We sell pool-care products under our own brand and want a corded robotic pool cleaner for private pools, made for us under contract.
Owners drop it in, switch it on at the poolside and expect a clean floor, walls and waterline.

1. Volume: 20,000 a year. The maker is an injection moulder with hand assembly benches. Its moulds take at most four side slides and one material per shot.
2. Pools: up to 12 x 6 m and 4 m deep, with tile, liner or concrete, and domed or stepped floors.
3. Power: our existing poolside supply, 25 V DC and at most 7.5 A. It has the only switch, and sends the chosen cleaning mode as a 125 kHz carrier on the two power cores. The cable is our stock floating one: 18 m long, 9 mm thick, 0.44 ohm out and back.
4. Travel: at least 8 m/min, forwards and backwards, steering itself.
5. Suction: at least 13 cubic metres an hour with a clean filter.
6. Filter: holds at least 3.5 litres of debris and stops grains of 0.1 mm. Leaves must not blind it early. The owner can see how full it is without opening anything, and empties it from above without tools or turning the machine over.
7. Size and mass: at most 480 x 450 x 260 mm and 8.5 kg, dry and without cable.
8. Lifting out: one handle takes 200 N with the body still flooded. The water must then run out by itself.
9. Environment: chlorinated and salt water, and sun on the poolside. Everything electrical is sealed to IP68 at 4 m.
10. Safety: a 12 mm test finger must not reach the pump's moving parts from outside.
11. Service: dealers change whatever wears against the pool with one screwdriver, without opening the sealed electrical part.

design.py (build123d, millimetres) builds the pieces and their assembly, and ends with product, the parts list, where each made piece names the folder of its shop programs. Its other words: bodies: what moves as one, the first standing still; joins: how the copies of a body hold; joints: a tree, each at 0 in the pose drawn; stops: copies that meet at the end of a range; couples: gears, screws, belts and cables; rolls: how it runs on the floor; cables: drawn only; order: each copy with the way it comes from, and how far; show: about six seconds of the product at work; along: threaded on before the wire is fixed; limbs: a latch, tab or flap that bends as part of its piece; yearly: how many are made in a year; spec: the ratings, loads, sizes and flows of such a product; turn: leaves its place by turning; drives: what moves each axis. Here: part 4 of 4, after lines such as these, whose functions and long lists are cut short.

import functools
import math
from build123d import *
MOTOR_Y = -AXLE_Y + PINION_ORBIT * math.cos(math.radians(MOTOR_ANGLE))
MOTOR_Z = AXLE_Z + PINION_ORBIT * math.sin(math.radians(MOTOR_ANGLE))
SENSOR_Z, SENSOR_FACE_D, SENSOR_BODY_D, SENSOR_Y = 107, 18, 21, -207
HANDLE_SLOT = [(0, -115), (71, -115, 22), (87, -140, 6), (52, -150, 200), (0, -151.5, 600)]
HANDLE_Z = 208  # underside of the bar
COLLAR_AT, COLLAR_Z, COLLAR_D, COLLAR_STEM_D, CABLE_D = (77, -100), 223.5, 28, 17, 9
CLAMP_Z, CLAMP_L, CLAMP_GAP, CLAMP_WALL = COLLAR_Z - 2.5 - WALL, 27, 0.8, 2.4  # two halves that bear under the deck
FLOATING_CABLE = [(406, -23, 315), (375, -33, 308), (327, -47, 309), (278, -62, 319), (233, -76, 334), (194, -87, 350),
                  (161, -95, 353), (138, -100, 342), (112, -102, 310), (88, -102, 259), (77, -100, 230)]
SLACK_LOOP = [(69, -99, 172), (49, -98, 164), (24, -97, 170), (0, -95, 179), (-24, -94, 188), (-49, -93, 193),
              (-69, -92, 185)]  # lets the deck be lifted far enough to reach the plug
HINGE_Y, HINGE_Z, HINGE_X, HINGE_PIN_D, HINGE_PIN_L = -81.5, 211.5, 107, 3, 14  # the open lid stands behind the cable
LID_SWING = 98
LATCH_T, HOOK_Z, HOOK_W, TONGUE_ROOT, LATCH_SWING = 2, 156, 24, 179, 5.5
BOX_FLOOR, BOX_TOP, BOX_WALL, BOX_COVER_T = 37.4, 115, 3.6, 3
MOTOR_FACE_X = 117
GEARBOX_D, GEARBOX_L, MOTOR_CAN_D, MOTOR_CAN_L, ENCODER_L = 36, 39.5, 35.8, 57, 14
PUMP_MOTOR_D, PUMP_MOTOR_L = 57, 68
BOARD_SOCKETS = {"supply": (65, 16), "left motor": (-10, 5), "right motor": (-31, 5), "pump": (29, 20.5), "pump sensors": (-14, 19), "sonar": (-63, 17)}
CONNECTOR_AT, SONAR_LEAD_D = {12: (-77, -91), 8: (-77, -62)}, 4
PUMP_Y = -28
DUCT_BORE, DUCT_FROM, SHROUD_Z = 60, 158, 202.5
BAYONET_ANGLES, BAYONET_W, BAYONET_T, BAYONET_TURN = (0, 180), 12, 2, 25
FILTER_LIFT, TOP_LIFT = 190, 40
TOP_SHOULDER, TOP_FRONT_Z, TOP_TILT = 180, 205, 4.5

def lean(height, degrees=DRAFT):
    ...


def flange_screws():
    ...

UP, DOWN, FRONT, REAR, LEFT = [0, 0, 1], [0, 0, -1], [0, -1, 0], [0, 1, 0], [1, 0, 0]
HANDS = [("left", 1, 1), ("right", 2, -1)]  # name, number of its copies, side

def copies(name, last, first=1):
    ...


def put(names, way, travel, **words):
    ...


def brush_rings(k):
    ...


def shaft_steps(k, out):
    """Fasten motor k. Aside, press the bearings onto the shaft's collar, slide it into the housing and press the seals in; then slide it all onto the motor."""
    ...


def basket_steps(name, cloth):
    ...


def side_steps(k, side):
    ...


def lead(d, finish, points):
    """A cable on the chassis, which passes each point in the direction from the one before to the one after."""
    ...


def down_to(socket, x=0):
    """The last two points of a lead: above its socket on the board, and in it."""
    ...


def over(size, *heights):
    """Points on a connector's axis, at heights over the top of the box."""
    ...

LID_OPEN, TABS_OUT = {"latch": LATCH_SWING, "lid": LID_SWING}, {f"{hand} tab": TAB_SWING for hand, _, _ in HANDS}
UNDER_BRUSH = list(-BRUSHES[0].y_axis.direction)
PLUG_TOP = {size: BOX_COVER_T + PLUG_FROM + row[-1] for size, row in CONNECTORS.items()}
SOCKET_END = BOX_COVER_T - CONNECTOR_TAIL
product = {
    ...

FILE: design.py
    # Rails. +25V: poolside supply, 7.5 A, by the two cores of the floating cable and the M12 connector to J1; its button switches all drives off.
    #        The drives' limits and the logic add up to 7.3 A, at which the 18 m of cable leave 21.8 V; peaks and speeds above are those at these limits.
    #        The supply's own trip clears a short; the 10 A fuse F1 backs it up.
    #        +12V: step-down converter U1, 0.3 A, for gate drivers, Hall sensors and sonar. +3V3: step-down converter U2, 0.1 A, for controller U3, gyroscope U4 and encoders.
    # Left and right gear motor (limited to 1.3 A): H-bridges U5 and U6; with their encoders on six-core leads to J2 and J3.
    # Pump motor (limited to 4.5 A by comparator U12): three half bridges, Q1 to Q6 with drivers U7 to U9; three-core lead to J4, and a five-core lead from its Hall sensors to J5.
    # Heat: thermistor R28 tells the controller to stop the drives when the box is hot.
    # Transducer: driver U10, receiver U11 and its envelope detector; shielded lead by the M8 connector to J6.
    # Mode signal: a 125 kHz carrier on the supply's cores, taken off ahead of choke L3 by C40 and comparator U14.
    # Only the last half metre of the floating cable is drawn
    # Inside the box, the leads from the cover lie in loops, so that it lifts 100 to reach their plugs.
    "cables": [
        lead(CABLE_D, "#c9cacb rubber", [*FLOATING_CABLE, *((*COLLAR_AT, z) for z in (COLLAR_Z - 2, CLAMP_Z - 12, CLAMP_Z - CLAMP_L)), *SLACK_LOOP, *over(12, PLUG_TOP[12] + 3, PLUG_TOP[12])]),
        *(lead(2.8, finish, [*((x, y + k, z) for x, y, z in (*over(12, SOCKET_END, SOCKET_END - 4), (-68, -90, 95), (-50, -90, 99), (-20, -90, 106), (30, -90, 106), (72, -90, 102))),
                             (92 - k, -82, 92), (90 - k, -67, 86), (76, -63 - k, 82), *down_to("supply", -1.2 * k)])
          for k, finish in ((-1.6, "red rubber"), (1.6, "black rubber"))),
        lead(3, "black rubber", [(2, MOTOR_Y, MOTOR_Z - 7), (-2, MOTOR_Y + 9, MOTOR_Z - 7), (-3, MOTOR_Y + 20, MOTOR_Z - 7), *down_to("left motor")]),
        lead(3, "black rubber", [(-2, MOTOR_Y, MOTOR_Z + 7), (2, MOTOR_Y + 9, MOTOR_Z + 7), (-4, MOTOR_Y + 25, MOTOR_Z + 7), (-25, -84, 80), *down_to("right motor")]),
        *(lead(d, "black rubber", [(5 * side, PUMP_Y - PUMP_MOTOR_D / 2 - 3, BOX_TOP - 34), (7 * side, -68, 82), (18 * side, -78, 90), (38 * side, -76, 99),
                                   (50 * side, -60, 100), (42 * side, -50, 92), (BOARD_SOCKETS[socket][0], -64, 78), *down_to(socket)])
          for d, side, socket in ((3.5, 1, "pump"), (2.5, -1, "pump sensors"))),
        lead(SONAR_LEAD_D, "black rubber", [(0, SENSOR_Y + 22, SENSOR_Z), (0, -171, 113), (0, -159, 130), (0, -138, 141), (0, -114, 145), (-16, -95, 147), (-38, -80, 152),
                                            (-54, -68, 164), (-68, -63, 168), *over(8, PLUG_TOP[8] + 3, PLUG_TOP[8])]),
        lead(2.5, "black rubber", [*over(8, SOCKET_END, SOCKET_END - 6), (-84, -65, 95), (-98, -73, 93), (-106, -84, 88), (-98, -90, 80), (-80, -90, 77), (-55, -88, 77),
                                   (-42, -80, 78), (-48, -70, 78), (-59, -70, 74), *down_to("sonar")]),
    ],
    "order": [
        {"put": ["Chassis-1"]},
        put(copies("Trim weight", 2), UP, 170), put(copies("Weight screw", 4), UP, 170),
        {"group": "inlet", "steps": [{"put": ["Inlet frame-1"]}, put("Scraper-1", UP, 15)]},
        put("@inlet", DOWN, 20), put(copies("Frame screw", 4), DOWN, 25),
        put("Drain flap-1", REAR, 30), put("Drain grid-1", REAR, 30), put(copies("Grid screw", 3), REAR, 25),
        {"group": "sonar", "steps": [{"put": ["Sensor panel-1"]}, put("Transducer-1", REAR, 30)]},
        put("@sonar", FRONT, 40), put(copies("Sensor screw", 2), REAR, 15),
        {"group": "motor unit", "steps": [
            {"put": ["Motor box-1"]}, put("Control board-1", UP, 70), put(copies("Board screw", 6), UP, 80),
            {"put": ["Gearbox-1", "Gear motor-1", "Gear motor shaft-1"], "path": [[-22, 0, 0], [0, 0, 60]]},
            {"put": ["Gearbox-2", "Gear motor-2", "Gear motor shaft-2"],
             "turn": {"at": [-MOTOR_FACE_X, MOTOR_Y, MOTOR_Z + GEARBOX_D / 2], "axis": FRONT, "angle": 25}, "path": [[24, 0, 11], [0, 0, 70]]},
            *shaft_steps(1, LEFT), *shaft_steps(2, [-1, 0, 0]),
            {"group": "cover", "steps": [
                {"put": ["Box cover-1"]}, put(["Pump motor-1", "Pump motor shaft-1"], DOWN, 30), *shaft_steps(3, UP),
                put(["Supply socket seal-1", "Sonar socket seal-1"], UP, 20), put(["Supply socket-1", "Sonar socket-1"], UP, 20),
                put(["Supply socket nut-1", "Sonar socket nut-1"], DOWN, 15)]},
            put(copies("Heat pad", 2), UP, 25), put("Flange O-ring-1", UP, 10), put("@cover", UP, 80), put(copies("Flange screw", len(flange_screws())), UP, 30),
            put("Impeller-1", UP, 20), put("Hub screw-3", UP, 20), put(copies("Float", 2), UP, 50), put("Pump duct-1", UP, 50), put(copies("Duct screw", 3), UP, 90),
            put("Outlet grille-1", UP, 15, turn={"at": [0, PUMP_Y, SHROUD_Z], "axis": UP, "angle": -BAYONET_TURN}), put("Grille screw-1", UP, 30)]},
        put("@motor unit", UP, 170), put(copies("Foot screw", 4), DOWN, 30), put("Sonar plug-1", UP, 15),
        put("Nose shell-1", UP, 130), put("Rear shell-1", UP, 160), put(copies("Shell screw", 4), DOWN, 175),
        {"group": "filter", "steps": [
            *basket_steps("Outer basket-1", "fine mesh"),
            {"group": "coarse basket", "steps": [*basket_steps("Inner basket-1", "mesh"), put("Inlet flap-1", UP, 130), put("Throat seal-1", DOWN, 15)]}, put("@coarse basket", UP, 160),
            {"group": "basket top", "steps": [{"put": ["Basket top-1"]}, put("Basket window-1", [0, lean(1, TOP_TILT), 1], 10), put("Basket handle-1", REAR, 110),
                                              *(put(f"Handle pin-{k}", [side, 0, 0], 20) for _, k, side in HANDS)]},
            put("@basket top", UP, TOP_LIFT)]},
        put("@filter", UP, 200),
        {"group": "deck", "steps": [
            {"put": ["Deck-1"]}, put("Cable collar-1", UP, 25),
            *({"put": [f"Cable clamp-{k}"], "path": [[0, -2 * side, 0], [0, 0, -90]]} for _, k, side in HANDS), put("Clamp screw-1", FRONT, 20), put("Clamp screw-2", REAR, 20),
            put("Handle grip-1", DOWN, 90), put(copies("Grip screw", 2), DOWN, 90),
            put("Handle liner-1", DOWN, 90), put(copies("Liner screw", 4), DOWN, 90),
            {"group": "lid", "steps": [{"put": ["Lid-1"]}, put("Latch-1", REAR, 20), *(put(f"Hinge pin-{k}", [side, 0, 0], 20) for _, k, side in HANDS)]},
            {"put": ["@lid"], "turn": {"at": [0, HINGE_Y, HINGE_Z], "axis": LEFT, "angle": 60}, "path": [[0, 0, -3.3], [0, 45, 0], [0, 60, 60]]},
            put(copies("Hinge keeper", 2), DOWN, 90), put(copies("Keeper screw", 4), DOWN, 90)]},
        put("Supply plug-1", UP, 15), put("@deck", UP, 110), put(copies("Deck screw", 4), DOWN, 195),
        *side_steps(1, 1), *side_steps(2, -1),
        {"group": "brushes", "steps": [
            {"put": ["Centre support-1"]}, put("Centre pin-1", LEFT, 25),
            *(step for hand, k, side in HANDS for step in (
                {"group": f"{hand} roller", "steps": [{"put": [f"Brush core-{k}"]}, *(put(ring, [-side, 0, 0], 140) for ring in brush_rings(k)[::-1]),
                                                      put(f"Brush plug-{k}", [-side, 0, 0], 20)]},
                put(f"@{hand} roller", [side, 0, 0], 25)))]},
        put("@brushes", UNDER_BRUSH, 80), put(copies("Support screw", 2), DOWN, 25), put(copies("Roller screw", 2), UNDER_BRUSH, 45),
    ],
    "show": [
        {"move": {"left track": 300, "right track": 300, "pump": 1440}, "seconds": 2, "steady": True},
        {"move": {"left track": 60, "right track": 60, "pump": 2520}, "seconds": 1.6, "steady": True},
        {"move": {"latch": LATCH_SWING}, "seconds": 0.2}, {"move": {"lid": LID_SWING}, "seconds": 0.8}, {"move": {"basket handle": 90}, "seconds": 0.4},
        {"move": {"filter": FILTER_LIFT}, "seconds": 0.8}, {"move": TABS_OUT, "seconds": 0.2}, {"move": {"basket top": TOP_LIFT}, "seconds": 0.4},
    ],
    "spec": {"size": [430, 400, 230], "grams": 7500, "volts": 25, "watts": 187, "ip": 68,
             # 4 m of water on the motor box, and the flooded robot hanging from its handle
             "loads": [{"in": "Motor box-1", "bar": 0.4}, {"on": "Deck-1", "newtons": 200, "way": FRONT, "at": [0, HANDLE_SLOT[-1][1], HANDLE_Z + 10]}]},
}
